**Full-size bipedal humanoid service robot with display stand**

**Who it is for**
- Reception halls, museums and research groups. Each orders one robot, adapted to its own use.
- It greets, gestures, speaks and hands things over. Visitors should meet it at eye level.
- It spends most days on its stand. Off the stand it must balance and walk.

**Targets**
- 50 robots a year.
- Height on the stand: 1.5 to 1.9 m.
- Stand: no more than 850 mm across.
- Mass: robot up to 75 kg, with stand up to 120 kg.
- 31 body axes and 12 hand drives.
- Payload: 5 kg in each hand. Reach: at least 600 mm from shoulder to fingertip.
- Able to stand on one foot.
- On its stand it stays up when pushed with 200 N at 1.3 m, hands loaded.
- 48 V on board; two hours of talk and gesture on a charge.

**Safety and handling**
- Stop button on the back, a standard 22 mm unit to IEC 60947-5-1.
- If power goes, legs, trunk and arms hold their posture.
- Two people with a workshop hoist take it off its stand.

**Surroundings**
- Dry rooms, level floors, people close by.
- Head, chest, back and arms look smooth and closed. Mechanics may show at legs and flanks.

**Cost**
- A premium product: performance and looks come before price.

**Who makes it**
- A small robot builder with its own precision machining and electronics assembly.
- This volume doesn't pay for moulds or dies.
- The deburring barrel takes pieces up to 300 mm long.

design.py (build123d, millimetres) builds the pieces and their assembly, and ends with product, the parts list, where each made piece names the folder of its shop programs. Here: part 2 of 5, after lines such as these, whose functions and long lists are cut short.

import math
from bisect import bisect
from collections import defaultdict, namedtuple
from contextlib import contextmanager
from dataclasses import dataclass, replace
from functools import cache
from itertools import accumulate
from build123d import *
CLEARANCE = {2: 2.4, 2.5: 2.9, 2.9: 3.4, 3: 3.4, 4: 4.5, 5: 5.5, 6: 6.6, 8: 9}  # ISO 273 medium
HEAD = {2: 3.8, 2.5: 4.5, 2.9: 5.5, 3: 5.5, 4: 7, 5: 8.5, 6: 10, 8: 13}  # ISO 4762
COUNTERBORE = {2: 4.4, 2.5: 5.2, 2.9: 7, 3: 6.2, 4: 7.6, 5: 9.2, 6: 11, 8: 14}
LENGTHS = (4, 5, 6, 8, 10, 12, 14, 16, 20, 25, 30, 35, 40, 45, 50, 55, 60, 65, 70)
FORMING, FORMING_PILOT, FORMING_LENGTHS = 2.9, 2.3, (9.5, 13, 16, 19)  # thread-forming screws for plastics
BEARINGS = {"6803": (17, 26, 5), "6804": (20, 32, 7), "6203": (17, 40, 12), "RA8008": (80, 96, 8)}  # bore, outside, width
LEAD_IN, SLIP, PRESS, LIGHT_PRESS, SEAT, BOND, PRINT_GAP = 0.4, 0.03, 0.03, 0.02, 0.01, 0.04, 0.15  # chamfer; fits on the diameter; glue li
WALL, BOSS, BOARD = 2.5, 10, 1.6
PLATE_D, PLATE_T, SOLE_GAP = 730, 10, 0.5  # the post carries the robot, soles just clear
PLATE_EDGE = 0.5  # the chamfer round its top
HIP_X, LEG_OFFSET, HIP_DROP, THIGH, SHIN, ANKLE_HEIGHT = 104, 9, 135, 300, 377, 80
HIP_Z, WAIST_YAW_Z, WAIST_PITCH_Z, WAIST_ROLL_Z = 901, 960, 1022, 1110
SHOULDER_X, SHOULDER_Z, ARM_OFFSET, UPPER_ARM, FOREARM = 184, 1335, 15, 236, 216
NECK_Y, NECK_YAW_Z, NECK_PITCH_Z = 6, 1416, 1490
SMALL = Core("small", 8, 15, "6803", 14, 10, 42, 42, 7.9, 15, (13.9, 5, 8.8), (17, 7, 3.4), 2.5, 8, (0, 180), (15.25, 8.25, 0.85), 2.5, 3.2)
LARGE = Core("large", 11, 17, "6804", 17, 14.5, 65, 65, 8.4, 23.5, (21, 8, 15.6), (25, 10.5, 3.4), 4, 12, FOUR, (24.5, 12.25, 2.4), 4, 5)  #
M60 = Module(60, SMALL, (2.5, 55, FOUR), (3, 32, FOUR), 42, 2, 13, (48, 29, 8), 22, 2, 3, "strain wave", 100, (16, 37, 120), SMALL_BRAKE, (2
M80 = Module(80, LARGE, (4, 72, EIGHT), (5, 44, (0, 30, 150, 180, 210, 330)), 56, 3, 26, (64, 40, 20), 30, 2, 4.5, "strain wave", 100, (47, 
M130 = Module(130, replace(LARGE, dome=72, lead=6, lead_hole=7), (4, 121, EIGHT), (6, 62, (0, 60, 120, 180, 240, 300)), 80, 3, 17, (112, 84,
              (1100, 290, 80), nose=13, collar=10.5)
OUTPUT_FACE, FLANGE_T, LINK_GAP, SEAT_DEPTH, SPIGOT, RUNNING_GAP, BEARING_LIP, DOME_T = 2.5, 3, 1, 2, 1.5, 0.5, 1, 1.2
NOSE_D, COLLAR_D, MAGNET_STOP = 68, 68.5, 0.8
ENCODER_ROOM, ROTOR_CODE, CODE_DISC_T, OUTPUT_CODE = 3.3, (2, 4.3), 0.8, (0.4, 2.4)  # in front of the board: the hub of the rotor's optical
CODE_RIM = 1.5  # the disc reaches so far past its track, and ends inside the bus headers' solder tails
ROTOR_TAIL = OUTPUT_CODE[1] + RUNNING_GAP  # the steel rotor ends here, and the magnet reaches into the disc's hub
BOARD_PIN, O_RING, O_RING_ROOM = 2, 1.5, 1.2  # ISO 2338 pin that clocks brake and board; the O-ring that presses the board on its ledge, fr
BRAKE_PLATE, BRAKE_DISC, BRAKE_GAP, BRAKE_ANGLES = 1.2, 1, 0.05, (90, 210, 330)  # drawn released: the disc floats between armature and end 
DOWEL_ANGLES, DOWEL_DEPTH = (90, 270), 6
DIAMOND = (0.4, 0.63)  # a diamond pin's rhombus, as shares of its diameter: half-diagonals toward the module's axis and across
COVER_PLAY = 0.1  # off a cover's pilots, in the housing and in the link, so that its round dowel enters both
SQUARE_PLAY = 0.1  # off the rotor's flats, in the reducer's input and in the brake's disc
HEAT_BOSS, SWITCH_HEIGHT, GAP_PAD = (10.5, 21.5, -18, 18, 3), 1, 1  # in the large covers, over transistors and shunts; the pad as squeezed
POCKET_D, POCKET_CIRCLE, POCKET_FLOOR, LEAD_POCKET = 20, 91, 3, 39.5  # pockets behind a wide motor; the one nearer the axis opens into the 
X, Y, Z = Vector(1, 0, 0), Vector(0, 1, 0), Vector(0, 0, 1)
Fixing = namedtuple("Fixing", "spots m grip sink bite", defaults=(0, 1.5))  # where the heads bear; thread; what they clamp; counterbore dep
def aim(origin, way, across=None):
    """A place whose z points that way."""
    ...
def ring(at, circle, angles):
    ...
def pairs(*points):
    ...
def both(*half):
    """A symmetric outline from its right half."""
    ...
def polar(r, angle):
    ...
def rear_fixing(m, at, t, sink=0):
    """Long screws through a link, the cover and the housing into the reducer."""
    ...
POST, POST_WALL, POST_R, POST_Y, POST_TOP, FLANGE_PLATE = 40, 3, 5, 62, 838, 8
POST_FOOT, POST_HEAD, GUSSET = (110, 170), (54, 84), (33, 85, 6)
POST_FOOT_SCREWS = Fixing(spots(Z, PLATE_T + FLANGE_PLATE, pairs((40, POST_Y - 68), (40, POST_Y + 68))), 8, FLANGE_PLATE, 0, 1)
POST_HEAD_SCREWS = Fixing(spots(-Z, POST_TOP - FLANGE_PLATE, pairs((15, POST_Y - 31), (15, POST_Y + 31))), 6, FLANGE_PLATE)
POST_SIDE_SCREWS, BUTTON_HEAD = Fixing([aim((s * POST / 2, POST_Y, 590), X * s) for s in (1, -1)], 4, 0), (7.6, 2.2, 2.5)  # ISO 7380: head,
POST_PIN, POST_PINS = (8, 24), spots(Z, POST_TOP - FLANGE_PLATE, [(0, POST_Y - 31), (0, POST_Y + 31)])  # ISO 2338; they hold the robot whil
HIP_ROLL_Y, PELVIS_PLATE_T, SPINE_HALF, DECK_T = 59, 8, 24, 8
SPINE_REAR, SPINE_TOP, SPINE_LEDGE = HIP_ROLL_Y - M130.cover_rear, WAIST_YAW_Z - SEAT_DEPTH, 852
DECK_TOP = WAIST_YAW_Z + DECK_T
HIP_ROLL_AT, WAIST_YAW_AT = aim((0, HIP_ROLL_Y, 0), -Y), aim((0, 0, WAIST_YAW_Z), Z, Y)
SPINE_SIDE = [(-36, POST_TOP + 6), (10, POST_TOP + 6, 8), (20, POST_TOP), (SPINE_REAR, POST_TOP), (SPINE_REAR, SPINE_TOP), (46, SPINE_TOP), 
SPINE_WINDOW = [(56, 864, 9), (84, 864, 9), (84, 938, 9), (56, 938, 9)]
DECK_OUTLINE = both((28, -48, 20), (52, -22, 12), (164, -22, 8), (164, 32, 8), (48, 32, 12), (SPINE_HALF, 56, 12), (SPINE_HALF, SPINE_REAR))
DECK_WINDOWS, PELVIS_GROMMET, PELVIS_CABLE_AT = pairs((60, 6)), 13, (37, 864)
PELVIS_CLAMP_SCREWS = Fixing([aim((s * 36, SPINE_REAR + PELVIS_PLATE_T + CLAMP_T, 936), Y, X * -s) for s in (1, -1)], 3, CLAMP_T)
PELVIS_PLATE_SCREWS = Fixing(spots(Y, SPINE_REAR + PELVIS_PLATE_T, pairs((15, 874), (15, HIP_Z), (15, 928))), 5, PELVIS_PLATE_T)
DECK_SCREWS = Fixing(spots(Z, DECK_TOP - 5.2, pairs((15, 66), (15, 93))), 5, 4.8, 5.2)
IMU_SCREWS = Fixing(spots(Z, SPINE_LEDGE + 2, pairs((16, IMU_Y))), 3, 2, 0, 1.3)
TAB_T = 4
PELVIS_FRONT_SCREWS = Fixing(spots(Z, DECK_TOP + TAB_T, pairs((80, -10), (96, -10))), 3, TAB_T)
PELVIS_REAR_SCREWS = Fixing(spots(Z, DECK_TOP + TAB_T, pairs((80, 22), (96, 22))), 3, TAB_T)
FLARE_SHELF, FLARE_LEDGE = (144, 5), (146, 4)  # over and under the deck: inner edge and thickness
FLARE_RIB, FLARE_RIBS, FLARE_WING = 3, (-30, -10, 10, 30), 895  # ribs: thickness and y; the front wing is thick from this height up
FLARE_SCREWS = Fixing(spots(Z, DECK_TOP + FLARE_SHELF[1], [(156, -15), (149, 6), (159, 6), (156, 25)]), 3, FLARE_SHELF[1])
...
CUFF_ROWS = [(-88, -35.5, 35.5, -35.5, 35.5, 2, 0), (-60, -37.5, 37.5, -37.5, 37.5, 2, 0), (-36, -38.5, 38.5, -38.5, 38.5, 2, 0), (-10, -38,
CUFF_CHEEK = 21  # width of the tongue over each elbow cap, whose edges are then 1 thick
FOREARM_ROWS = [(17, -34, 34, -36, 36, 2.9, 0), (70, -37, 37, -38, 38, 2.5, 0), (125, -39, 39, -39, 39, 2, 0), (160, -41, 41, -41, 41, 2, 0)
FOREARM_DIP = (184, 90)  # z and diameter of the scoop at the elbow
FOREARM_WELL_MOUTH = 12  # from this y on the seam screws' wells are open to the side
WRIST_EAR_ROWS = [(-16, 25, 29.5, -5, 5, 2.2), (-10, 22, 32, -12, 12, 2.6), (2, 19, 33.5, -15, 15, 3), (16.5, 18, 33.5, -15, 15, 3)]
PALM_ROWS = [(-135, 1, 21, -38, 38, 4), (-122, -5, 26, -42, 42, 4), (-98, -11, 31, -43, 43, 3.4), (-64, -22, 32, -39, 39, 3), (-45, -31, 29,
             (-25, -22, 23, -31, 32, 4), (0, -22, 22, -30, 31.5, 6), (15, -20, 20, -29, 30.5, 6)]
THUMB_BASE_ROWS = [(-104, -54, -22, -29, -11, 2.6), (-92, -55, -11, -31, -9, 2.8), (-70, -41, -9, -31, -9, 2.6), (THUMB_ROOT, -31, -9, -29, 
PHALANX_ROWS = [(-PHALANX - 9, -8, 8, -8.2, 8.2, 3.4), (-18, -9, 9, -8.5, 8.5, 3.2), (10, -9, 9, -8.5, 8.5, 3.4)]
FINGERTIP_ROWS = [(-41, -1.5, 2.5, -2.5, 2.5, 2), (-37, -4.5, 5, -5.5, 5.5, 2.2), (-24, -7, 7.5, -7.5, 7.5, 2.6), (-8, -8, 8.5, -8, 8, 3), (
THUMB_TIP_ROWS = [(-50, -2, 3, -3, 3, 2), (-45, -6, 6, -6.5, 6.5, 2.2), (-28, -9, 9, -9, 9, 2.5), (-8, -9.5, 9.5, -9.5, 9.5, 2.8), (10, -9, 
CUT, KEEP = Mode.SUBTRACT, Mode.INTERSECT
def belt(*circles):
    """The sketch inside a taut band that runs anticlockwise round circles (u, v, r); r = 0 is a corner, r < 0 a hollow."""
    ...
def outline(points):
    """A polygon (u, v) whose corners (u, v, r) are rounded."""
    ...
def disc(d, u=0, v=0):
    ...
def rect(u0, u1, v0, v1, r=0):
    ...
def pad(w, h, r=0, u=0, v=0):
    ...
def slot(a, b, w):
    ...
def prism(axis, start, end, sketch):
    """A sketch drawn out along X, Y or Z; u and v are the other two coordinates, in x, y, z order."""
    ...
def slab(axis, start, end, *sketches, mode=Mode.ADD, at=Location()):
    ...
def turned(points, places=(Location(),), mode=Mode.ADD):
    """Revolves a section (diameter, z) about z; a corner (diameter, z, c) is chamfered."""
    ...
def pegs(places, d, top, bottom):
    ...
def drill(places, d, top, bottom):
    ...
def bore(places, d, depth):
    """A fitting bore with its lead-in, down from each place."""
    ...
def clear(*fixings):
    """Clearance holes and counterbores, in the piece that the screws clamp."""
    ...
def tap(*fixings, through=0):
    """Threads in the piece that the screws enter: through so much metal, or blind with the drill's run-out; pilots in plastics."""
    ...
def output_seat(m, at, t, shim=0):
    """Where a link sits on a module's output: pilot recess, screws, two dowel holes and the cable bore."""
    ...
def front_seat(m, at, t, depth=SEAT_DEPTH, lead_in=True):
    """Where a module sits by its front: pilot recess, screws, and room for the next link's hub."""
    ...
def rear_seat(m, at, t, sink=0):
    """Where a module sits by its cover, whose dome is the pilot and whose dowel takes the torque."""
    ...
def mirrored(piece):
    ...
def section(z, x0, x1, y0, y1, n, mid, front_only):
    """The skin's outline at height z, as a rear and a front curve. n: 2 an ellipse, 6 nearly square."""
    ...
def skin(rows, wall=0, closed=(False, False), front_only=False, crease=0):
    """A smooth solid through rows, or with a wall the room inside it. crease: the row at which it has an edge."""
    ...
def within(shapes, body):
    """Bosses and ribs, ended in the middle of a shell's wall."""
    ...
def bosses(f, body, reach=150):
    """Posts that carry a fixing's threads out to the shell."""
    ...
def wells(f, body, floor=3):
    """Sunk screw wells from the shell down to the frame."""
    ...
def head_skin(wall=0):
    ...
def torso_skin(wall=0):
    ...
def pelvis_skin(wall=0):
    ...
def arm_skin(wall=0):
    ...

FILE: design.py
# ================================================================ head
def visor_outline(gap=0):
    (x, r), waist, hollow = VISOR_LOBE, 13, 48
    return belt((x, VISOR_Z, r + gap), (0, VISOR_Z + waist + hollow, gap - hollow), (-x, VISOR_Z, r + gap), (0, VISOR_Z - waist - hollow, gap - hollow))


def smile(top, width, depth, gap=0):
    """A crescent with round tips under a straight edge."""
    half, tip = width / 2 - 1, 1 + gap
    r = (half ** 2 + (depth - 2) ** 2) / (2 * (depth - 2)) - 1
    return belt((half, top - 1, tip), (-half, top - 1, tip), (0, top - depth + r, r + gap))


def oval(gap=0):
    return Face(Wire([Edge.make_ellipse(EYE_OVAL[0] + gap, EYE_OVAL[1] + gap)]))


def temple_outline(gap=0):
    return belt(*((y, z, r + gap) for y, z, r in TEMPLE))


def head_openings():
    """Seats of the ear pods, and room for the neck over the whole nod."""
    drill(EARS, EAR_POD[0] + 2 * PRINT_GAP, 40, -16)
    slab(Z, 1440, 1512, slot((0, NECK_Y - 7), (0, NECK_Y + 3), NECK_D + 4), mode=CUT)
    drill([Pos(0, NECK_Y, NECK_PITCH_Z) * Rot(-25, 0, 0)], NECK_D + 3, -2, -80)


@cache
def sculpted_face(wall=0):
    """The head with its two shallow eye sockets."""
    with BuildPart() as part:
        add(head_skin(wall))
        add([Solid.make_sphere(EYE_SOCKET + wall).moved(e * Pos(0, 0, EYE_SOCKET) * Rot(90, 0, 0)) for e in EYES], mode=CUT)
    return part.part.solid()


@cache
def make_face():
    with BuildPart() as part:
        add(sculpted_face())
        add(sculpted_face(WALL), mode=CUT)
        add(((prism(X, -120, 120, rect(*TEMPLE_BACKING)) & head_skin(WALL / 2)) - head_skin(WALL + TEMPLE_T)).solids())
        head_openings()
        slab(Y, HEAD_SEAM, 150, rect(-120, 120, 1400, 1700), mode=CUT)
        add((prism(Z, BROW_SEAM[0], sum(BROW_SEAM), rect(-120, 120, -120, -10)) - head_skin(WALL / 2)).solids(), mode=CUT)
        add((prism(X, -120, 120, temple_outline(PRINT_GAP)) - head_skin(TEMPLE_T + PRINT_GAP)).solids(), mode=CUT)
        bosses(HEAD_SCREWS, sculpted_face(WALL / 2))
        for eye in EYES:
            slab(Z, -5, -0.6, oval(EYE_RIM[0] + 2), at=eye)  # seat of the display
            within([prism(Z, -0.6, 3, oval(EYE_RIM[0] + 2)).moved(eye)], sculpted_face(WALL / 2))
            slab(Z, -EYE_RIM[1], 6, oval(EYE_RIM[0]), mode=CUT, at=eye)
            slab(Z, -6, 6, oval(PRINT_GAP), mode=CUT, at=eye)
        within(pegs([SPEAKER_AT], SPEAKER[0] + 2, 0, -30), head_skin(WALL / 2))
        drill([SPEAKER_AT], SPEAKER[0] - 4, 0, -3)
        slab(Y, -120, VISOR_Y[1] + PRINT_GAP, visor_outline(PRINT_GAP), mode=CUT)
        slab(Y, -120, -70, smile(*CRESCENT, PRINT_GAP), smile(*MOUTH), disc(3.5, 0, MICROPHONE_Z), mode=CUT)
    return part.part


@cache
def make_left_temple_cover():
    with BuildPart() as part:
        add(head_skin())
        add(head_skin(TEMPLE_T), mode=CUT)
        head_openings()
        slab(X, 0, 120, temple_outline(), mode=KEEP)
    return part.part


@cache
def make_right_temple_cover():
    return mirrored(make_left_temple_cover())


@cache
def make_skull():
    with BuildPart() as part:
        add(head_skin())
        add(head_skin(WALL), mode=CUT)
        head_openings()
        slab(Y, -150, HEAD_SEAM + 0.4, rect(-120, 120, 1400, 1700), mode=CUT)
        wells(HEAD_SCREWS, head_skin(WALL / 2), 4)
    return part.part


@cache
def make_forehead_bar():
    w, h, _ = DEPTH_CAMERA
    with BuildPart() as part:
        slab(Y, VISOR_Y[0] - 1, VISOR_Y[1], visor_outline())
        slab(Z, 1600, 1700, disc(2 * VISOR_BOW, 0, VISOR_Y[0] + VISOR_BOW), mode=KEEP)
        fillet(part.faces().sort_by(Axis.Y)[0].edges(), 3)
        slab(Y, CAMERA_Y, VISOR_Y[1], pad(w + 0.4, h + 0.4, 2, 0, VISOR_Z), mode=CUT)
        slab(Y, VISOR_Y[0] - 1, CAMERA_Y, *(disc(9.4, x, VISOR_Z) for x in LENSES), mode=CUT)
    return part.part


@cache
def make_camera_window():
    """A flat pane of grey-tinted cast acrylic."""
    with BuildPart() as part:
        slab(Z, 0, WINDOW_T, smile(0, *CRESCENT[1:]))
    return part.part


@cache
def make_eye_lens():
    with BuildPart() as part:
        slab(Z, -5, 5, oval())
        add(Solid.make_sphere(60).moved(Pos(0, 0, -56) * Rot(90, 0, 0)), mode=KEEP)
        drill([Pos(0, 1, 0)], 9, 5, 2.5)  # pupil
    return part.part


@cache
def make_ear_pod():
    base, top, height = EAR_POD
    with BuildPart() as part:
        turned([(base, -15.8), (base, 4), (top, height), (0, height), (0, height - WALL), (top - 2, height - WALL), (base - 2 * WALL, 2), (base - 2 * WALL, -15.8)])
        fillet([e for e in part.edges().filter_by(GeomType.CIRCLE) if abs(e.arc_center.Z - 4) < 0.01], 5)
        drill([Location()], 20 + 2 * PRINT_GAP, height, 0)
    return part.part


@cache
def make_ear_cap():
    height = EAR_POD[2]
    with BuildPart() as part:
        turned([(0, height - WALL), (20, height - WALL, LEAD_IN), (20, height), (EAR_CAP, height), (EAR_CAP, height + 4), (0, height + 4)])
        fillet(part.edges().filter_by(GeomType.CIRCLE).sort_by(Axis.Z)[-1], 3)
    return part.part


@cache
def make_neck_cover():
    low, high = NECK_COVER_Z
    with BuildPart() as part:
        turned([(NECK_D, low), (NECK_D, high, 1), (NECK_D - 4, high), (NECK_D - 4, low, LEAD_IN)], [Pos(0, NECK_Y, 0)])
        within([prism(Y, NECK_Y + 32, 60, pad(28, 12, 3, 0, NECK_YAW_Z + 5))], prism(Z, low, high, disc(NECK_D - 2, 0, NECK_Y)))
        clear(NECK_COVER_SCREWS)
        slab(X, -50, 50, slot((NECK_Y, 1452), (NECK_Y, 1500), 34), mode=CUT)  # the pitch brackets show at each side
    return part.part


# ================================================================ torso and pelvis shells
CHEST_PRINT = Rot(40, 0, 0) * Pos(0, 60, -1210)  # the chest lies aslant in the printer's chamber


def neckline(gap=0):
    low, high, bottom, r = NECKLINE
    return outline(both((low - gap, bottom + gap, r - gap), (high - gap, 1430)))


def light_outline(gap=0):
    reach = (LIGHT[0] - LIGHT[1]) / 2
    return slot((0, LIGHT_Z - reach), (0, LIGHT_Z + reach), LIGHT[1] + 2 * gap)


@cache
def torso_wall():
    with BuildPart() as part:
        add(torso_skin())
        add(torso_skin(WALL), mode=CUT)
        slab(Z, 1380, 1430, disc(NECK_D + 5, 0, NECK_Y), mode=CUT)
        for s in (1, -1):
            slab(X, s * 104, s * 170, disc(SOCKET_D + 3, 0, SHOULDER_Z), mode=CUT)
    return part.part


@cache
def make_chest_shell():
    with BuildPart() as upright:
        add(torso_wall())
        slab(Y, -140, 4, outline(CHEST_OUTLINE), mode=KEEP)
        slab(Y, -140, 10, neckline(), mode=CUT)
        for s in (1, -1):
            slab(X, s * SHOULDER_FACE, s * 170, outline(CHEST_LAND), mode=CUT)
        bosses(CHEST_SCREWS, torso_skin(WALL / 2))
        within([prism(Y, -130, LIGHT_Y, pad(16, LIGHT[0] + 10, 3, 0, LIGHT_Z))], torso_skin(WALL / 2))
        slab(Y, -140, -100, light_outline(PRINT_GAP), mode=CUT)
    with BuildPart() as part:
        add(upright.part.solid().transform_shape(Matrix(CHEST_PRINT.wrapped.Transformation())))
    return part.part


@cache
def make_collar():
    with BuildPart() as part:
        add(torso_wall())
        slab(Y, -140, -14, neckline(PRINT_GAP), mode=KEEP)
    return part.part


@cache
def make_light_guide():
    with BuildPart() as part:
        slab(Y, -130, LIGHT_Y - 1, light_outline())
        slab(X, -5, 5, outline([(-117.3, 1170), (-125.3, 1220), (-140, 1220), (-140, 1170)]), mode=CUT)
    return part.part


def panel_key(d, play=0):
    width, over = PANEL_KEYS[d]
    return rect(play - width / 2, width / 2 - play, d / 2 - 1, over - (d + 0.3) / 2 - play)


@cache
def make_back_shell():
    with BuildPart() as part:
        add(torso_wall())
        slab(X, -170, 170, outline(BACK_SIDE), mode=KEEP)
        wells(BACK_SCREWS, torso_skin(WALL / 2))
        slab(Z, LIFTING_Z - 4, 1430, *(rect(x - HOOK_SLOT[0] / 2, x + HOOK_SLOT[0] / 2, *HOOK_SLOT[1:], 8) for x in (LIFTING_X, -LIFTING_X)), mode=CUT)
        for x, d, room in ((0, STOP_THREAD, 44), (PANEL_X, PANEL_THREAD, 27), (-PANEL_X, PANEL_THREAD, 27)):  # thin keyed seats, with room for nut and spanner
            slab(Y, STOP_Y - 19, STOP_Y + room / 7, disc(room + 2 * WALL, x, STOP_Z))
            slab(Y, STOP_Y, 130, disc(room, x, STOP_Z), mode=CUT)
            slab(Y, 70, STOP_Y - PANEL_T, disc(room, x, STOP_Z), mode=CUT)
            slab(Z, -PANEL_T, 0, disc(d + 0.3), panel_key(d), mode=CUT, at=aim((x, STOP_Y, STOP_Z), Y))
        slab(Y, 80, 130, *(slot((-34, z), (34, z), 4) for z in VENTS), mode=CUT)  # vents
    return part.part


@cache
def pelvis_wall():
    with BuildPart() as part:
        add(pelvis_skin())
        add(pelvis_skin(WALL), mode=CUT)
    return part.part


def pelvis_shell(start, end, f):
    y = f.spots[0].position.Y
    with BuildPart() as part:
        add(pelvis_wall())
        slab(Y, start, end, outline(PELVIS_OUTLINE), mode=KEEP)
        extrude(Face(section(*PELVIS_MOUTH, False)), PELVIS_LIP, -Z, mode=CUT)
        tab = [(72, DECK_TOP), (132, DECK_TOP), (170, 1000), (170, 1010), (104, DECK_TOP + TAB_T), (72, DECK_TOP + TAB_T)]
        within([prism(Y, y - 7, y + 7, outline([(s * x, z) for x, z in tab])) for s in (1, -1)], pelvis_skin(WALL / 2))
        clear(f)
    return part.part


@cache
def make_pelvis_front_shell():
    return pelvis_shell(-150, 8, PELVIS_FRONT_SCREWS)


@cache
def make_pelvis_rear_shell():
    return pelvis_shell(8.5, 150, PELVIS_REAR_SCREWS)


@cache
def make_left_hip_flare():
    middle, under = skin(FLARE_ROWS, WALL / 2), SPINE_TOP - PRINT_GAP
    with BuildPart() as part:
        add(skin(FLARE_ROWS))
        add(skin(FLARE_ROWS, WALL), mode=CUT)
        slab(Y, -100, FLARE_REAR, outline(FLARE_OUTLINE), mode=KEEP)
        within([prism(Z, DECK_TOP, DECK_TOP + FLARE_SHELF[1], rect(FLARE_SHELF[0], 190, -70, FLARE_REAR)),  # it grips the deck's end from above and below
                prism(Z, under - FLARE_LEDGE[1], under, outline([(FLARE_LEDGE[0], FLARE_REAR), (FLARE_LEDGE[0], -40, 12), (122, -56), (122, -80), (190, -80), (190, FLARE_REAR)]))], middle)
        ribs = [prism(Y, y - FLARE_RIB / 2, y + FLARE_RIB / 2, rect(140, 190, 915, DECK_TOP + 1)) for y in FLARE_RIBS]
        for rib in (*ribs, prism(Y, -100, FLARE_RIBS[0], (outline(FLARE_OUTLINE) & rect(80, 200, FLARE_WING, under - 1)).face())):  # ribs, and a thick wall in the front wing
            add(((rib & middle) - skin(FLARE_ROWS, 3 * WALL)).solids())
        clear(FLARE_SCREWS)
    return part.part


@cache
def make_right_hip_flare():
    return mirrored(make_left_hip_flare())


# ================================================================ leg shells
@cache
def make_thigh_shell():
    with BuildPart() as part:
        add(skin(THIGH_ROWS, front_only=True))
        add(skin(THIGH_ROWS, WALL, front_only=True), mode=CUT)
        slab(Y, -100, 0, outline(THIGH_SHELL_OUTLINE), mode=KEEP)
        add(pegs(THIGH_SHELL_SCREWS.spots, BOSS - 1, -THIGH_SHELL_SCREWS.grip, -66))
        within(pegs(THIGH_SHELL_SCREWS.spots, BOSS + 3, -64, -100), skin(THIGH_ROWS, WALL / 2, front_only=True))
        tap(THIGH_SHELL_SCREWS)
    return part.part


@cache
def make_knee_cap():
    inner, outer, low, high = KNEE_CAP_RIB
    with BuildPart() as part:
        add(skin(KNEE_CAP_ROWS, front_only=True))
        add(skin(KNEE_CAP_ROWS, WALL, (True, True), front_only=True), mode=CUT)
        for s in (1, -1):  # lugs on both sides of the shin
            slab(X, s * SHIN_HALF, s * (SHIN_HALF + 3), outline(KNEE_CAP_LUG))
            slab(X, s * inner, s * outer, (rect(-60, -25, low, high) - belt(*SHIN_SIDE)).face())
            within([prism(X, s * inner, s * outer, rect(-90, -60, low, high))], skin(KNEE_CAP_ROWS, WALL / 2, (True, True), front_only=True))
            within([prism(X, s * SHIN_HALF, s * (SHIN_HALF + 3), rect(-90, -60, -30, -17))], skin(KNEE_CAP_ROWS, WALL / 2, (True, True), front_only=True))
        slab(X, SHIN_HALF + 4, 50, disc(2 * CRANK_R + 20, *ANKLE_DRIVES["upper"][1:]), mode=CUT)  # the upper crank passes here
        clear(on_both_sides(KNEE_CAP_SCREWS))
    return part.part


# ================================================================ arm shells
@cache
def make_shoulder_socket():
    start = SHOULDER_FACE + SHOULDER_PLATE_T
    with BuildPart() as part:
        turned([(72, start), (SOCKET_D, start), (SOCKET_D, SOCKET_END, 1), (SOCKET_D - 5, SOCKET_END), (SOCKET_D - 5, start + 3), (72, start + 3)], [aim((0, 0, SHOULDER_Z), X)])
        clear(SOCKET_SCREWS)
    return part.part


@cache
def arm_wall():
    with BuildPart() as part:
        add(arm_skin())
        add(arm_skin(WALL), mode=CUT)
    return part.part


@cache
def make_left_shoulder_cover():
    with BuildPart() as part:
        add(arm_wall())
        within([prism(Y, 23, 40, pad(120, 14))], arm_skin(WALL / 2))  # pads under the screws
        slab(Z, 0.2, 150, pad(300, 300), mode=KEEP, at=SHOULDER_SEAM)
        slab(Y, BALL_REAR, 80, pad(200, 200), mode=CUT)
        slab(Y, 10, 80, slot((0, 0), (0, -20), 2 * ARM_RING + 0.1), mode=CUT)
        slab(X, -60, 0, outline(ARMPIT_NOTCH), mode=CUT)
        clear(BALL_SCREWS)
    return part.part


@cache
def make_right_shoulder_cover():
    return mirrored(make_left_shoulder_cover())


@cache
def make_shoulder_cap():
    with BuildPart() as part:
        slab(Y, 41, 51, belt((0, 0, 33), (-30, 10, 10), (-30, -10, 10)))
        fillet(part.faces().sort_by(Axis.Y)[-1].edges(), 7)
        slab(Y, 41, 48, disc(48), mode=CUT)
        slab(Y, 41, 47, rect(-42, 0, -4, 4), mode=CUT)
        clear(SHOULDER_CAP_SCREWS)
    return part.part


def upper_arm_wall(start, end):
    add(arm_wall())
    slab(Z, -0.2, 150, pad(300, 300), mode=CUT, at=SHOULDER_SEAM)
    slab(Y, start, end, pad(200, 500), mode=KEEP)


@cache
def make_left_upper_arm_front():
    with BuildPart() as part:
        upper_arm_wall(-80, SLEEVE_SEAM)
        bosses(UPPER_SEAM_SCREWS, arm_skin(WALL / 2))
    return part.part


@cache
def make_left_upper_arm_rear():
    with BuildPart() as part:
        upper_arm_wall(SLEEVE_SEAM, 80)
        for f in (UPPER_SLEEVE_SCREWS, UPPER_SEAM_SCREWS):
            wells(f, arm_skin(WALL / 2))
    return part.part


@cache
def make_right_upper_arm_front():
    return mirrored(make_left_upper_arm_front())


@cache
def make_right_upper_arm_rear():
    return mirrored(make_left_upper_arm_rear())


@cache
def make_elbow_barrel():
    with BuildPart() as part:
        turned([(M60.d + 0.1, -BARREL_HALF, LEAD_IN), (2 * ELBOW_R, -BARREL_HALF, 0.8), (2 * ELBOW_R, BARREL_HALF, 0.8), (M60.d + 0.1, BARREL_HALF, LEAD_IN)], [aim((0, 0, 0), X)])
    return part.part


@cache
def make_elbow_cap():
    start, room = BARREL_HALF + 0.6, 2 * ELBOW_RING + 1
    with BuildPart() as part:
        slab(X, start, ELBOW_HALF, disc(2 * ELBOW_R))
        fillet(part.edges().sort_by(Axis.X)[-1], 6)
        turned([(0, start), (room, start), (room, ELBOW_HALF - 1.5, 2.8), (0, ELBOW_HALF - 1.5)], [aim((0, 0, 0), X)], CUT)
        slab(X, start, 31, rect(-ELBOW_YOKE - 4, ELBOW_YOKE + 4, -40, -16), mode=CUT)
        add(pegs(ELBOW_CAP_SCREWS.spots, 7, 2, -ELBOW_CAP_SCREWS.grip))
        clear(ELBOW_CAP_SCREWS)
    return part.part

@cache
def whole_cuff():
    """The elbow's cuff before it is parted into front and rear halves."""
    with BuildPart() as part:
        add(skin(CUFF_ROWS))
        slab(X, -ELBOW_HALF - 0.7, ELBOW_HALF + 0.7, disc(2 * ELBOW_R + 2), mode=CUT)
        slab(X, -50, 50, disc(52), mode=CUT)
        slab(X, -50, 50, *(disc(2 * ELBOW_R + 2) - pad(CUFF_CHEEK, 100)).faces(), mode=CUT)
        slab(Z, 0, 120, slot((0, 0), (0, 60), 66), mode=CUT, at=Rot(ELBOW_BEND, 0, 0))  # the upper arm folds into this scoop
        turned([(0, 28), (60, 28), (70.5, 34.5), (82, 72), (86, 120), (0, 120)], [Rot(ELBOW_BEND, 0, 0) * Rot(0, 0, 90)], CUT)
        slab(Z, -95, -72.7, disc(61), mode=CUT)  # room for the twist module, its screws and plugs
        for turn in (Location(), ABOUT_Z):
            slab(Z, -73, -69.6, forearm_foot(0.5), mode=CUT, at=turn)
        slab(Z, -73, -66.8, pad(40, 40, 3), mode=CUT)
        slab(X, -30, 30, forearm_lug(1), mode=CUT)
        slab(Z, -73, -62, pad(30, 44, 8, 0, 4), mode=CUT)
        slab(Z, -62, -54, pad(18, 14, 4, 0, 12), mode=CUT)
        slab(Z, -95, -20, pad(60, 2 * ELBOW_LEG + 2), mode=CUT)
        slab(Z, -95, -72.7, pad(60, 2 * ELBOW_LEG + 6), mode=CUT)
        clear(on_both_sides(CUFF_SCREWS))
    return part.part


def elbow_cuff(start, end):
    with BuildPart() as part:
        add(whole_cuff())
        slab(Y, start, end, pad(100, 200), mode=KEEP)
    return part.part


@cache
def make_front_elbow_cuff():
    return elbow_cuff(-50, 0.8)


@cache
def make_rear_elbow_cuff():
    return elbow_cuff(1.1, 50)


def forearm_scoop(middle):
    """The room over the rim of the half that lies at this angle. The scoop is an arc from the front, and is cut square to the wall all along."""
    (z, d), r = FOREARM_DIP, FOREARM_ROWS[-2][2]
    rim = lambda angle: z - math.sqrt((d / 2) ** 2 - polar(r, angle)[0] ** 2)
    return Solid.make_loft([rect(r - 8, r + 8, rim(a), z + 8).outer_wire().moved(Rot(0, 0, a) * Plane.XZ.location) for a in range(middle - 105, middle + 106, 15)])


@cache
def forearm_tube():
    with BuildPart() as part:
        add(skin(FOREARM_ROWS))
        add(skin(FOREARM_ROWS, 2), mode=CUT)
    return part.part


def forearm_wall(start, end):
    add(forearm_tube())
    slab(Y, start, end, pad(200, 500), mode=KEEP)
    add(forearm_scoop(90 if start > 0 else -90), mode=CUT)


@cache
def make_forearm_front():
    with BuildPart() as part:
        forearm_wall(-80, SLEEVE_SEAM)
        bosses(FORE_SEAM_SCREWS, skin(FOREARM_ROWS, 1))
        wells(FORE_LEG_SCREWS[0], skin(FOREARM_ROWS, 1), 2)
    return part.part


@cache
def make_forearm_rear():
    with BuildPart() as part:
        forearm_wall(SLEEVE_SEAM, 80)
        for f in (FORE_SLEEVE_SCREWS, FORE_SEAM_SCREWS):
            wells(f, skin(FOREARM_ROWS, 1))
        wells(FORE_LEG_SCREWS[1], skin(FOREARM_ROWS, 1), 2)
        for x, _, z in (spot.position for spot in FORE_SEAM_SCREWS.spots):
            slab(Y, FOREARM_WELL_MOUTH, 40, pad(BOSS, COUNTERBORE[FORMING] - 1, 0, x + math.copysign(BOSS / 2, x), z), mode=CUT)
    return part.part


@cache
def make_wrist_ear():
    with BuildPart() as part:
        add(skin(WRIST_EAR_ROWS))
        slab(X, 0, WRIST_FORK_X[0], pad(60, 60), mode=CUT)
        slab(X, 0, WRIST_FORK_X[1] + PRINT_GAP, slot((0, 0), (0, 40), 20 + 2 * PRINT_GAP), mode=CUT)
    return part.part


# ================================================================ hand
def finger_motor_pocket(at, open_to=(0, 0)):
    d, start, end = FINGER_MOTOR
    slab(Z, start - 1, end + 1, slot((0, 0), open_to, d + 0.2) if any(open_to) else disc(d + 0.2), mode=CUT, at=at)


def hand_clearances():
    """Room for the fingers to close and the thumb to swing."""
    for knuckle in KNUCKLES:
        slab(Y, -9.8 - 8 * (knuckle is KNUCKLES[0]), 9.8 + 8 * (knuckle is KNUCKLES[-1]), outline([(10, 10.2, 2), (-40, 10.2), (-40, -30), (10, -30)]), mode=CUT, at=knuckle)
    x, y = THUMB_AXIS
    slab(Z, -108, THUMB_ROOT + 0.5, outline([(x + 13, y + 13, 12.5), (-70, y + 13), (-70, -70), (x + 13, -70)]), mode=CUT)


@cache
def make_left_palm():
    with BuildPart() as part:
        add(skin(PALM_ROWS))
        slab(X, -50, 50, rect(WRIST_FLEX_AT.position.Y, WRIST_CROSS_Y[1] + 0.4, -34, 30, 3), mode=CUT)
        slab(Y, 0, 40, (rect(-40, 40, -24, 30) - belt((0, 0, 12), (-27, -30, 0), (27, -30, 0))).face(), mode=CUT)  # the rear tongue clears the wrist link
        slab(Y, -60, 60, outline(PAD_EDGE), mode=CUT)
        hand_clearances()
        slab(X, KNUCKLE_LIP_X, 50, (rect(-60, 60, -150, KNUCKLE_LIP[0][1]) - outline(KNUCKLE_LIP)).face(), mode=CUT)
        for knuckle in KNUCKLES:
            finger_motor_pocket(knuckle, (-30, 0))
        finger_motor_pocket(THUMB_SWING_AT, (-30, 0))
        slab(Y, -8.7, 6, rect(-30, 7.7, -7.7, 10.2), mode=CUT, at=THUMB_SWING_AT)
        slab(X, -30, HAND_BOARD_X, rect(-27, 27, -88, -58, 4), mode=CUT)  # room for the hand's controller
        slab(Z, -60, -30, disc(11, 5, -1), mode=CUT)  # ways for the leads
        slab(X, -18, 4, disc(4, 2, -48), mode=CUT)
        slab(Y, WRIST_CROSS_Y[1], 40, disc(WRIST_PIN + 0.3), mode=CUT)
        clear(HAND_SCREWS)
        drill(HAND_SCREWS.spots, HAND_SLEEVE[1] + PRINT_GAP, 0, -HAND_SCREWS.grip)
        drill(HAND_PIVOT_SCREW.spots, COUNTERBORE[HAND_PIVOT_SCREW.m], HAND_PIVOT_SCREW.sink, -0.4)
        tap(PAD_SCREWS)
    return part.part


@cache
def make_right_palm():
    return mirrored(make_left_palm())


@cache
def make_left_palm_pad():
    (x, y), (wide, low, high) = THUMB_AXIS, THUMB_LUG
    web = outline([(x - wide, high), (-2.6, high), (-0.5, low - 12), (-5, low - 12), (x + wide / 2, low), (x - wide, low)])
    with BuildPart() as part:
        add(skin(PALM_ROWS))
        slab(Y, -60, 60, outline(PAD_EDGE), mode=KEEP)
        hand_clearances()
        slab(Z, -108, THUMB_ROOT, rect(-30, 5, -60, THUMB_AXIS[1] + 13.2), mode=CUT)
        within([prism(Y, y - wide, y + wide, web)], prism(Z, low - 12, high, slot((x, y), (0, y), wide)))
        slab(Z, low, high, disc(THUMB_PIN[0] - PRESS, x, y), mode=CUT)
        clear(PAD_SCREWS)
    return part.part


@cache
def make_right_palm_pad():
    return mirrored(make_left_palm_pad())


@cache
def make_left_thumb_base():
    (x, y), (wide, low, high) = THUMB_AXIS, THUMB_LUG
    with BuildPart() as part:
        add(skin(THUMB_BASE_ROWS))
        slab(Y, -15, 15, outline([(14, 10.2), (-14, 10.2), (-14, -30), (14, -30)]), mode=CUT, at=THUMB_KNUCKLE)
        finger_motor_pocket(THUMB_KNUCKLE)
        slab(Y, 0, 9, drive_key(PRINT_GAP), mode=CUT, at=THUMB_SWING_AT)
        slab(Z, high, high + 8, disc(wide, x, y))
        slab(Z, low - 1, high + 0.3, rect(x - wide / 2 - 1.5, 0, -40, 0), mode=CUT)
        slab(Z, low, low + THUMB_PIN[1] + 0.5, disc(THUMB_PIN[0] + 0.2, x, y), mode=CUT)
        slab(X, -22, 0, disc(4, y, -65), mode=CUT)  # way for the lead
    return part.part


@cache
def make_right_thumb_base():
    return mirrored(make_left_thumb_base())


def drive_key(gap=0):
    """The flat blade on a finger drive's output."""
    reach = (FINGER_KEY - FINGER_SHAFT) / 2
    return slot((0, -reach), (0, reach), FINGER_SHAFT + 2 * gap)


def knuckle_lug():
    """The root of a digit: a round lug on the drive's blade, beside its gearbox."""
    slab(Y, -12, 12, belt((0, 0, 8.2), (-12, -20, 0), (-12, -70, 0), (12, -70, 0), (12, -20, 0)), mode=KEEP)
    slab(Y, -12, FINGER_SLOT, outline([(-14, -9.8), (14, -9.8), (14, 14), (-14, 14)]), mode=CUT)
    slab(Y, 0, 12, drive_key(PRINT_GAP), mode=CUT)


def tip_seam(rows, z):
    add((prism(Z, z - TIP_SEAM, z, pad(30, 30)) - skin(rows, TIP_SEAM)).solids(), mode=CUT)


@cache
def make_phalanx():
    with BuildPart() as part:
        add(skin(PHALANX_ROWS))
        knuckle_lug()
        slab(Y, -12, 12, belt((0, -PHALANX, 6.5), (14, -PHALANX + 12, 0), (14, 20, 0), (-14, 20, 0), (-14, -PHALANX + 16, 0)), mode=KEEP)
        slab(Y, -4.3, 4.3, outline([(-14, -PHALANX + 13), (0, -PHALANX + 9), (14, -PHALANX + 9), (14, -60), (-14, -60)]), mode=CUT)
        slab(Y, -FINGER_SLOT, FINGER_SLOT, rect(-12, 7, -PHALANX, 0), mode=CUT)  # the link's slot
        slab(Y, -12, 12, disc(FINGER_PIN - PRESS, 0, -PHALANX), mode=CUT)
    return part.part


@cache
def make_fingertip():
    with BuildPart() as part:
        add(skin(FINGERTIP_ROWS))
        tip_seam(FINGERTIP_ROWS, FINGER_SEAM_Z)
        slab(Y, -12, 12, belt((0.5, 0, 7.7), (-12, -20, 0), (-12, -70, 0), (12, -70, 0), (12, -20, 0)), mode=KEEP)
        for s in (1, -1):
            slab(Y, s * 4, s * 12, outline([(-14, -11), (0, -7), (14, -7), (14, 14), (-14, 14)]), mode=CUT)
        slab(Y, -FINGER_SLOT, FINGER_SLOT, rect(-12, 12, -8.5, 12), mode=CUT)
        slab(Y, -12, 12, disc(FINGER_PIN + 0.3), disc(FINGER_PIN - PRESS, *FINGER_HORN), mode=CUT)
    return part.part


@cache
def make_thumb_tip():
    with BuildPart() as part:
        add(skin(THUMB_TIP_ROWS))
        tip_seam(THUMB_TIP_ROWS, THUMB_SEAM_Z)
        knuckle_lug()
    return part.part


# ================================================================ joint modules
def tie_fixing(m):
    """Screws from the front, through reducer and housing, into the cover."""
    length = max(n for n in LENGTHS if n <= -m.cover_rear - m.tie - 0.5)
    sink = -m.cover_rear - length - 0.6
    return Fixing(ring(Pos(0, 0, -sink), m.mount[1], m.core.tie_angles), m.tie, -sink - m.housing_rear, sink, 1.1)


def brake_fixing(m):
    thread, circle, grip = m.brake.screws
    return Fixing([at * Rot(0, 180, 0) for at in ring(Pos(0, 0, m.wall_rear - grip), circle, BRAKE_ANGLES)], thread, grip, 0, 1.4)


def lead_way(core):
    """How far from the axis the motor lead passes the brake."""
    return (core.board - core.lead_hole) / 2 - 1.6


def lead_hole(m):
    """The motor lead's way through the housing's wall, straight behind the winding."""
    return Pos((m.stator[1] + m.core.lead_hole) / 2 if m.nose else lead_way(m.core), 0, 0)


def case_dowel(m):
    return ring(Location(), m.mount[1], m.clock[:1])


def board_pin(core):
    return Pos(3.2 - core.board / 2, 0, 0)


def tube(d0, d1, z0, z1, c=0.2):
    turned([(d0, z0), (d1, z0, c), (d1, z1, c), (d0, z1)])


def housing_section(m):
    front, outer, stator, seat, room, well = -m.reducer_length, m.d - 0.5, m.stator[0], BEARINGS[m.core.bearing][1] + BOND / 2, m.core.board - 2.5, m.well
    lip, end = m.wall_front - BEARING_LIP, m.board_rear - 1
    back = [(COLLAR_D - COVER_PLAY, m.housing_rear), (COLLAR_D - COVER_PLAY, end, LEAD_IN), (well, end)] if m.collar else [(well, m.housing_rear)]
    return [(stator, front, LEAD_IN), (outer, front, 0.3), (outer, m.housing_rear, 0.3), *back, (well, m.ledge), (room, m.ledge), (room, m.wall_rear),
            (seat, m.wall_rear, 0.3), (seat, lip), (seat - 2.5, lip), (seat - 2.5, m.wall_front), (stator - 1, m.wall_front), (stator - 1, m.stator_rear), (stator, m.stator_rear)]


def cover_section(m, floor):
    spigot, room, hole, end = m.well - COVER_PLAY, m.core.board - 2.5, m.core.bore + 3, m.board_rear - O_RING_ROOM
    pilot = [(COLLAR_D, end), (COLLAR_D, m.housing_rear, LEAD_IN)] if m.collar else [(spigot, end, 0.3), (spigot, m.housing_rear)]
    return [(room, end), *pilot, (m.d - 0.5, m.housing_rear, 0.3), (m.d - 0.5, m.cover_rear, 0.3), (m.core.dome - COVER_PLAY, m.cover_rear),
            (m.core.dome - COVER_PLAY, m.rear, 0.6), (hole, m.rear, 0.3), (hole, floor), (room, floor)]


def cover_blank(m):
    """As turned. A large cover's floor stays at the height of its heat boss, and the rest is milled."""
    return tuple(cover_section(m, m.rear + DOME_T if m.core is SMALL else m.board_rear - SWITCH_HEIGHT - GAP_PAD))


def rotor_section(m):
    """From the front: the reducer's drive, the magnets' stop and seat, the bearing's shoulder and journal, the brake's drive, and the code disc's seat."""
    journal, drive, hole, seat, stop = m.journal + SEAT, m.journal - SLIP, m.core.bore + 3, m.magnet_bore - BOND, m.stator_front + MAGNET_STOP
    front, behind = (stop, m.wall_front + RUNNING_GAP) if m.nose else (m.hub_rear - 1.5, m.stator_rear)
    shoulder, lip, tail, step = min(m.journal + 2.4, seat), m.wall_front - BEARING_LIP, m.ledge + ROTOR_TAIL, m.ledge + ROTOR_CODE[1]
    stub = [] if m.nose else [(drive, front, LEAD_IN), (drive, stop)]
    web = [(seat, behind, 0.2), (shoulder, behind)] if seat > shoulder else []
    brake = [(journal, m.bearing_rear), (journal - 0.3, m.bearing_rear - RUNNING_GAP), (journal - 0.3, step, 0.2)] if m.brake else [(journal, step, 0.2)]
    return ((hole, front), *stub, (seat + 2, stop), (seat + 2, m.stator_front), (seat, m.stator_front), *web, (shoulder, lip), (journal, lip), *brake,
            (m.code_seat - BOND / 2, step), (m.code_seat - BOND / 2, tail, 0.2), (hole, tail))


def rotor_squares(m):
    """From where to where the rotor has four flats."""
    return [(m.input_rear - RUNNING_GAP, rotor_section(m)[0][1]), *([(m.ledge + ROTOR_CODE[1], m.bearing_rear - 1)] if m.brake else [])]


def square_bore(m):
    """Slides on the rotor's flats and round corners."""
    return (pad(m.core.square, m.core.square) & disc(m.journal)).face()


def output_section(m):
    under, pilot, step, tail, seat = OUTPUT_FACE - FLANGE_T, m.core.pilot - BOND, m.ledge + OUTPUT_CODE[1], m.board_rear, m.core.bore + 1.6
    return [(m.core.bore, OUTPUT_FACE, 0.8), (m.flange - SLIP, OUTPUT_FACE, LEAD_IN), (m.flange - SLIP, under), (pilot, under), (pilot, under - 5, LEAD_IN), (m.core.bore + 2, under - 5),
            (m.core.bore + 2, step), (seat, step), (seat, tail, 0.2), (m.core.bore, tail, 0.3)]


@cache
def make_housing(m):
    with BuildPart() as part:
        turned(housing_section(m))
        drill(ring(Location(), m.mount[1], m.mount[2] + m.core.tie_angles), m.mount[0] + 0.2, 0, m.rear)
        drill(case_dowel(m), m.core.dowel, -m.reducer_length, -m.reducer_length - DOWEL_DEPTH)
        drill(case_dowel(m), m.core.dowel, m.housing_rear + DOWEL_DEPTH, m.housing_rear)
        drill([lead_hole(m)], m.core.lead_hole, m.wall_front, m.wall_rear)
        drill([board_pin(m.core)], BOARD_PIN, m.wall_front, m.wall_rear)
        if m.brake:
            tap(brake_fixing(m), through=m.brake.wall)
        if m.nose:
            drill([Pos(LEAD_POCKET, 0, 0), *ring(Location(), POCKET_CIRCLE, range(30, 360, 30))], POCKET_D, m.wall_front - POCKET_FLOOR, m.rear)
    return part.part


@cache
def make_cover(m):
    with BuildPart() as part:
        turned(cover_section(m, m.rear + DOME_T))
        if m.core is not SMALL:
            slab(Z, m.rear + DOME_T, m.board_rear - SWITCH_HEIGHT - GAP_PAD, rect(*HEAT_BOSS))
        drill(ring(Location(), *m.mount[1:]), m.mount[0] + 0.2, 0, m.rear)
        drill(case_dowel(m), m.core.dowel, 0, m.rear)
        tap(tie_fixing(m), through=m.cover_t)
        slab(Z, m.rear, m.rear + DOME_T, *(pad(*m.core.window, 0, s * m.core.plug_at) for s in (1, -1)), mode=CUT)  # bus in, bus out
    return part.part


@cache
def make_rotor_shaft(m):
    flats = m.core.square - SQUARE_PLAY
    with BuildPart() as part:
        turned(rotor_section(m))
        for span in rotor_squares(m):
            slab(Z, *span, (pad(m.journal + 2, m.journal + 2) - pad(flats, flats)).face(), mode=CUT)
        if m.nose:
            slab(Z, *rotor_squares(m)[0], (disc(NOSE_D + 3 * RUNNING_GAP) - disc(m.journal - SLIP)).face(), mode=CUT)
    return part.part


@cache
def make_output_shaft(m):
    """Its pilot slides into the reducer with retaining compound, and the link's screws clamp its flange. The reducer's pins pass it freely, into the link."""
    with BuildPart() as part:
        turned(output_section(m))
        drill(ring(Location(), *m.output[1:]), CLEARANCE[m.output[0]], OUTPUT_FACE, -1)
        drill(ring(Location(), m.output[1], DOWEL_ANGLES), CLEARANCE[m.core.dowel], OUTPUT_FACE, -1)
    return part.part


def relieve(places, d, start, end):
    """Makes diamond pins of dowels: their lands take the torque, and leave the centring to the pilot."""
    u, v = (share * d for share in DIAMOND)
    for at in places:
        slab(Z, start, end, (disc(1.5 * d) - outline([(u, 0), (0, v), (-u, 0), (0, -v)])).face(), mode=CUT, at=at)


@cache
def make_reducer_case(m):
    """Ring gear with the outer race of the crossed roller bearing, its lip seal, and a diamond pin for the housing."""
    rear, spigot, room = -m.reducer_length, m.stator[0] - SLIP, m.input_d + 2
    nose = [(NOSE_D, rear), (NOSE_D, m.input_rear, LEAD_IN)] if m.nose else []
    with BuildPart() as part:
        turned([(m.flange + 0.6, 0), (m.d - SLIP, 0, LEAD_IN), (m.d - SLIP, rear, 0.3), (spigot, rear), (spigot, rear - SPIGOT, 0.3), (spigot - 2.4, rear - SPIGOT), (spigot - 2.4, rear), *nose,
                (room, m.input_rear), (room, m.hub_rear - 0.05), (m.flange + 2.05, m.hub_rear - 0.05), (m.flange + 2.05, -2.45), (m.flange + 0.6, -2.45)])
        drill(ring(Location(), *m.mount[1:]), m.mount[0], 0, rear)
        drill(tie_fixing(m).spots, m.tie + 0.2, 0, -30)
        drill(tie_fixing(m).spots, HEAD[m.tie] + 0.3, 20, 0)
        for at in case_dowel(m):
            turned([(0, rear), (m.core.dowel - 0.02, rear), (m.core.dowel - 0.02, rear - 4, 0.3), (0, rear - 4)], [at])
        relieve(case_dowel(m), m.core.dowel, rear - 4, rear)
    return part.part


@cache
def make_reducer_output(m):
    """Inner race with the flexspline, planet carrier or output ring gear, and two diamond pins."""
    under, skirt, pins = OUTPUT_FACE - FLANGE_T, m.input_d + 1.9, ring(Location(), m.output[1], DOWEL_ANGLES)
    with BuildPart() as part:
        turned([(m.core.pilot, under), (m.flange, under), (m.flange, -2.5), (m.flange + 2, -2.5), (m.flange + 2, m.hub_rear), (skirt, m.hub_rear), (skirt, m.input_rear), (m.input_d, m.input_rear),
                (m.input_d, m.hub_rear - 0.5), (m.core.pilot, m.hub_rear - 0.5)])
        drill(ring(Location(), *m.output[1:]), m.output[0], 0, m.hub_rear + 0.3)
        turned([(0, -1), (m.core.dowel - 0.02, -1), (m.core.dowel - 0.02, OUTPUT_FACE + 3, 0.3), (0, OUTPUT_FACE + 3)], pins)
        relieve(pins, m.core.dowel, under, OUTPUT_FACE + 3)
    return part.part


@cache
def make_reducer_input(m):
    """Wave generator or sun, in the reducer's own bearing. It slides onto the rotor's square, so no pressing force crosses that bearing."""
    with BuildPart() as part:
        slab(Z, m.input_rear, m.hub_rear - 1, disc(m.input_d - 0.1))
        slab(Z, m.input_rear, m.hub_rear, square_bore(m), mode=CUT)
        bore([aim((0, 0, m.input_rear), -Z)], m.journal, 2 * LEAD_IN)
    return part.part


@cache
def make_ring(d0, d1, z0, z1):
    """Bought rings: magnets, bearing races, bushes, spacers."""
    with BuildPart() as part:
        tube(d0, d1, z0, z1)
    return part.part


def brake_disc_d(brake):
    thread, circle, _ = brake.screws
    return circle - HEAD[thread] - 2


@cache
def make_brake_coil(m):
    """Coil, springs, armature and end plate, with the air gap set by their maker. Its bore fits the bearing's outer ring, and its shoulder keeps that in."""
    (thread, circle, grip), d, end = m.brake.screws, m.brake.d, -m.brake.length
    pilot, shoulder, hole, room = BEARINGS[m.core.bearing][1] + SLIP, m.bearing_rear - m.wall_rear - 0.05, m.journal + 3, brake_disc_d(m.brake) + 1
    plate, armature = end + BRAKE_PLATE, end + BRAKE_PLATE + BRAKE_DISC + 2 * BRAKE_GAP
    with BuildPart() as part:
        turned([(pilot, 0, 0.3), (d, 0, 0.5), (d, end, 0.3), (hole, end), (hole, plate), (room, plate), (room, armature), (hole, armature), (hole, shoulder - RUNNING_GAP),
                (pilot - 2.5, shoulder - RUNNING_GAP), (pilot - 2.5, shoulder), (pilot, shoulder)])
        drill(ring(Location(), circle, BRAKE_ANGLES), CLEARANCE[thread], 0, end)
        slab(Z, end, -grip, *(slot(polar(circle / 2, a), polar(d, a), HEAD[thread] + 0.5) for a in BRAKE_ANGLES), mode=CUT)
        slab(Z, end, 0, slot((lead_way(m.core) + 0.5, 0), (d, 0), m.core.lead_hole + 1), slot((board_pin(m.core).position.X, 0), (-d, 0), BOARD_PIN + 1), mode=CUT)
    return part.part


@cache
def make_brake_disc(m):
    """Lined on both faces, and free to slide along the rotor's square."""
    start = BRAKE_PLATE + BRAKE_GAP - m.brake.length
    with BuildPart() as part:
        slab(Z, start, start + BRAKE_DISC, disc(brake_disc_d(m.brake)))
        slab(Z, start, start + BRAKE_DISC, square_bore(m), mode=CUT)
    return part.part


@cache
def make_rotor_code_ring(m):
    """An optical disc on a hub, which the rotor's ground seat centres and its shoulder squares."""
    (face, shoulder), hub, d, room = ROTOR_CODE, m.code_seat + 4.5, 2 * (m.core.code_track + CODE_RIM), m.code_seat + 2 * RUNNING_GAP
    with BuildPart() as part:
        turned([(m.code_seat, ROTOR_TAIL), (room, ROTOR_TAIL), (room, face), (d, face), (d, face + CODE_DISC_T), (hub, face + CODE_DISC_T), (hub, shoulder), (m.code_seat, shoulder, 0.2)])
    return part.part


def make_output_code_ring(core):
    return make_ring(core.bore + 1.6 + BOND, core.bore + 5.5, *OUTPUT_CODE)


@cache
def make_bore_liner(m):
    """Keeps the cable off the output shaft and off both of its edges."""
    d, inner, end = m.core.bore + PRESS, m.core.bore - 1, m.board_rear - 2
    with BuildPart() as part:
        turned([(inner, OUTPUT_FACE + 0.5, 0.6), (d + 3, OUTPUT_FACE + 0.5), (d + 3, OUTPUT_FACE), (d + 1, OUTPUT_FACE), (d, OUTPUT_FACE - 0.5), (d, end, 0.2), (inner, end)])
    return part.part


@cache
def make_gap_pad():
    with BuildPart() as part:
        slab(Z, -SWITCH_HEIGHT - GAP_PAD, -SWITCH_HEIGHT, rect(*HEAT_BOSS))
    return part.part


@cache
def make_o_ring(core):
    with BuildPart() as part:
        Torus((core.board - O_RING) / 2, O_RING / 2)
    return part.part


def make_race(name, outer):
    d, outside, width = BEARINGS[name]
    split = d + (outside - d) / 3
    return make_ring(split, outside, 0, width) if outer else make_ring(d, split - 0.1, 0, width)


@cache
def make_stator(m):
    outer, inner, _ = m.stator
    count = 12 if outer < 60 else 18 if outer < 100 else 24
    with BuildPart() as part:
        tube(inner, outer - BOND, m.stator_rear, m.stator_front)
        tube(inner + 1, outer - 3.5, m.stator_rear - m.coil_head, m.stator_front + m.coil_head, 0.8)
        with Locations(*ring(Pos(0, 0, m.stator_front + m.coil_head), (outer + inner) / 2, [360 * k / count for k in range(count)])):
            Box((outer - inner) / 2, 1.2, 2 * m.coil_head, mode=CUT)  # gaps between the coils
    return part.part


@cache
def make_driver_board(core):
    x, pitch, d = core.phase_holes
    with BuildPart() as part:
        with BuildSketch():
            Circle(core.board / 2)
            Circle(core.bore / 2 + 1.5, mode=CUT)
            with Locations((x, -pitch), (x, 0), (x, pitch)):
                Circle(d / 2, mode=CUT)
            with Locations(board_pin(core)):
                Circle(BOARD_PIN / 2 + 0.1, mode=CUT)
        extrude(amount=BOARD)
    return part.part


# ================================================================ stand
@cache
def make_stand_plate():
    with BuildPart() as part:
        turned([(0, 0), (PLATE_D, 0), (PLATE_D, PLATE_T, PLATE_EDGE), (0, PLATE_T)])
        tap(POST_FOOT_SCREWS, through=PLATE_T)
    return part.part


@cache
def make_post_foot():
    with BuildPart() as part:
        slab(Z, PLATE_T, PLATE_T + FLANGE_PLATE, pad(*POST_FOOT, 10, 0, POST_Y))
        clear(POST_FOOT_SCREWS)
        slab(Z, 0, 30, disc(10, 0, POST_Y), mode=CUT)  # vent
    return part.part


@cache
def make_post():
    with BuildPart() as part:
        with BuildSketch(Plane((0, POST_Y, PLATE_T + FLANGE_PLATE))):
            RectangleRounded(POST, POST, POST_R)
            RectangleRounded(POST - 2 * POST_WALL, POST - 2 * POST_WALL, POST_R - POST_WALL, mode=CUT)
        extrude(amount=POST_TOP - PLATE_T - 2 * FLANGE_PLATE)
        tap(POST_SIDE_SCREWS, through=POST_WALL)
    return part.part


@cache
def make_post_head():
    with BuildPart() as part:
        slab(Z, POST_TOP - FLANGE_PLATE, POST_TOP, pad(*POST_HEAD, 6, 0, POST_Y))
        clear(POST_HEAD_SCREWS)
        drill(POST_PINS, POST_PIN[0], FLANGE_PLATE, 0)
    return part.part


@cache
def make_gusset():
    w, h, t = GUSSET
    with BuildPart() as part:
        slab(Z, -t / 2, t / 2, outline([(0, 5), (5, 0), (w, 0), (w, 6), (7, 34, 50), (3, h), (0, h)]))
    return part.part


# ================================================================ pelvis and waist
HIP_PLACES = [Pos(s * HIP_X, 0, HIP_Z) for s in (1, -1)]


def on_both_sides(f):
    """A fixing together with its mirror image."""
    return f._replace(spots=f.spots + [flipped(s) for s in f.spots])


def flipped(at):
    """The place of a piece's mirror image, on the other side of x = 0."""
    p = Plane(at)
    return aim((-p.origin.X, p.origin.Y, p.origin.Z), Vector(-p.z_dir.X, p.z_dir.Y, p.z_dir.Z), Vector(p.x_dir.X, -p.x_dir.Y, -p.x_dir.Z))


@cache
def make_pelvis_spine():
    with BuildPart() as part:
        slab(X, -SPINE_HALF, SPINE_HALF, outline(SPINE_SIDE))
        slab(X, -SPINE_HALF, SPINE_HALF, outline(SPINE_WINDOW), mode=CUT)
        tap(POST_HEAD_SCREWS, PELVIS_PLATE_SCREWS, DECK_SCREWS)
        tap(IMU_SCREWS, through=10)
        drill(POST_PINS, POST_PIN[0] + 0.2, POST_PIN[1] + 1, 0)
    return part.part


@cache
def make_pelvis_plate():
    r = DRUM_R
    with BuildPart() as part:
        slab(Y, SPINE_REAR, SPINE_REAR + PELVIS_PLATE_T, belt((HIP_X, HIP_Z, r), (0, HIP_Z + 104, -60), (-HIP_X, HIP_Z, r), (0, HIP_Z - 104, -60)))
        for hip in HIP_PLACES:
            rear_seat(M130, hip * HIP_ROLL_AT, PELVIS_PLATE_T, 4.2)
        slab(Y, SPINE_REAR, SPINE_REAR + PELVIS_PLATE_T, *(disc(PELVIS_GROMMET, *p) for p in pairs(PELVIS_CABLE_AT)), mode=CUT)
        tap(PELVIS_CLAMP_SCREWS, through=PELVIS_PLATE_T)
        clear(PELVIS_PLATE_SCREWS)
    return part.part

@cache
def make_pelvis_deck():
    with BuildPart() as part:
        slab(Z, SPINE_TOP, DECK_TOP, outline(DECK_OUTLINE))
        front_seat(M80, WAIST_YAW_AT, DECK_T)
        slab(Z, SPINE_TOP, DECK_TOP, *(disc(20, *p) for p in DECK_WINDOWS), mode=CUT)
        clear(DECK_SCREWS)
        tap(PELVIS_FRONT_SCREWS, PELVIS_REAR_SCREWS, on_both_sides(FLARE_SCREWS), through=12)
    return part.part


def waist_seat(at):
    """A closed seat behind a waist module: relief in the root's fillet, blind pilot, window, dowel and sunk screws."""
    drill([at], M80.d + 1, 0, M80.cover_rear)
    bore([at * Pos(0, 0, M80.cover_rear)], LARGE.dome, M80.cover_rear - M80.rear + RUNNING_GAP)
    slab(Z, M80.cover_rear - WAIST_RING_T, M80.cover_rear, pad(*WAIST_WINDOW), mode=CUT, at=at)
    drill(ring(at, M80.mount[1], M80.clock[:1]), LARGE.dowel, M80.cover_rear, M80.cover_rear - WAIST_RING_T)
    clear(rear_fixing(M80, at, WAIST_RING_T, WAIST_SINK))


def cove(u, v, du, dv):
    """The fillet in a square corner at (u, v) that opens toward (du, dv)."""
    r = WAIST_FILLET
    return (rect(*sorted((u, u + du * r)), *sorted((v, v + dv * r))) - disc(2 * r, u + du * r, v + dv * r)).face()


@cache
def make_waist_yoke():
    low, top, seat = WAIST_YAW_Z + LINK_GAP, WAIST_YAW_Z + LINK_GAP + YOKE_T, WAIST_PITCH_AT.position.X + M80.cover_rear
    back, toe = seat - WAIST_RING_T, seat + WAIST_FILLET
    with BuildPart() as part:
        slab(Z, low, DECK_TOP + 1, disc(M80.hub))
        slab(Z, DECK_TOP + 1, top, belt((0, 0, 34), (toe, YOKE_HALF, 0), (back, YOKE_HALF, 0), (back, -YOKE_HALF, 0), (toe, -YOKE_HALF, 0)))
        slab(X, back, seat, belt((0, WAIST_PITCH_Z, WAIST_RING), (-YOKE_HALF, top + WAIST_FILLET, 0), (YOKE_HALF, top + WAIST_FILLET, 0)), rect(-YOKE_HALF, YOKE_HALF, top, top + WAIST_FILLET))
        slab(Y, -YOKE_HALF, YOKE_HALF, cove(seat, top, 1, 1))
        output_seat(M80, WAIST_YAW_AT, YOKE_T)
        waist_seat(WAIST_PITCH_AT)
        slab(Z, top - 12, top, disc(22), mode=CUT)  # the cable bends here without touching, and leaves by the groove
        slab(Z, top - 5, top, rect(-5.5, 5.5, 0, 40), mode=CUT)
    return part.part


@cache
def make_waist_link():
    inner, seat = WAIST_PITCH_AT.position.X + LINK_GAP, WAIST_ROLL_AT.position.Y - M80.cover_rear
    back, low, high = seat + WAIST_RING_T, WAIST_PITCH_Z + 34, WAIST_ROLL_Z + 28
    with BuildPart() as part:
        slab(X, inner, inner + WAIST_LINK_T, belt((0, WAIST_PITCH_Z, 34), (back, WAIST_PITCH_Z + 30, 0), (back, high, 0), (seat - 14, high, 0)))
        slab(Y, seat, back, belt((0, WAIST_ROLL_Z, WAIST_RING), (-8, low + 20, 20), (inner + WAIST_LINK_T, low, 0), (inner + WAIST_LINK_T, high, 0), (inner + 2, high + WAIST_FILLET, -WAIST_FILLET)))
        slab(Z, low, high, cove(inner, seat, -1, -1))
        output_seat(M80, WAIST_PITCH_AT, WAIST_LINK_T)
        waist_seat(WAIST_ROLL_AT)
    return part.part


# ================================================================ torso frame
def side_windows():
    return [outline([(s * p[0], *p[1:]) for p in w]) for w in FLANK_WINDOWS for s in (1, -1)]


def ear_fixing(at, points):
    return Fixing([at * Pos(u, v, EAR_T) for u, v in points], 3, EAR_T)


COMPUTER_PLACES = [aim((0, FRAME_REAR, z), Y, -X) for z in COMPUTER_Z]
CONTACTOR_AT, CONVERTER_AT = (aim((s * SWITCHGEAR_X, FRAME_FRONT, SWITCHGEAR_Z), -Y) for s in (1, -1))
SWITCHGEAR = {"Contactor": (CONTACTOR_AT, SWITCHGEAR_SPOTS), "Converter": (CONVERTER_AT, SWITCHGEAR_SPOTS),
              "Standby fuse": (aim((0, FRAME_FRONT, SWITCHGEAR_Z), -Y, Z), FUSE_SPOTS), "Brake resistor": (aim((0, FRAME_FRONT, RESISTOR_Z), -Y), RESISTOR_SPOTS)}


@cache
def make_front_frame():
    with BuildPart() as part:
        slab(Y, FRAME_FRONT, -FRAME_Y, outline(both(*FRAME_SIDE)))
        slab(Y, FRAME_FRONT, -FRAME_Y, *side_windows(), *map(outline, FRONT_WINDOWS), rect(-84, 84, 1340, 1358, 8), mode=CUT)
        slab(Y, FRAME_FRONT, -FRAME_Y, *(disc(d, s * x, z) for d, x, z in FLANK_EYES for s in (1, -1)), mode=CUT)
        output_seat(M80, WAIST_ROLL_AT, FRONT_FRAME_T)
        clear(FRONT_FRAME_SCREWS, CHEST_SCREWS)
        tap(POWER_BOARD_SCREWS, *(ear_fixing(*unit) for unit in SWITCHGEAR.values()), through=FRONT_FRAME_T)
    return part.part
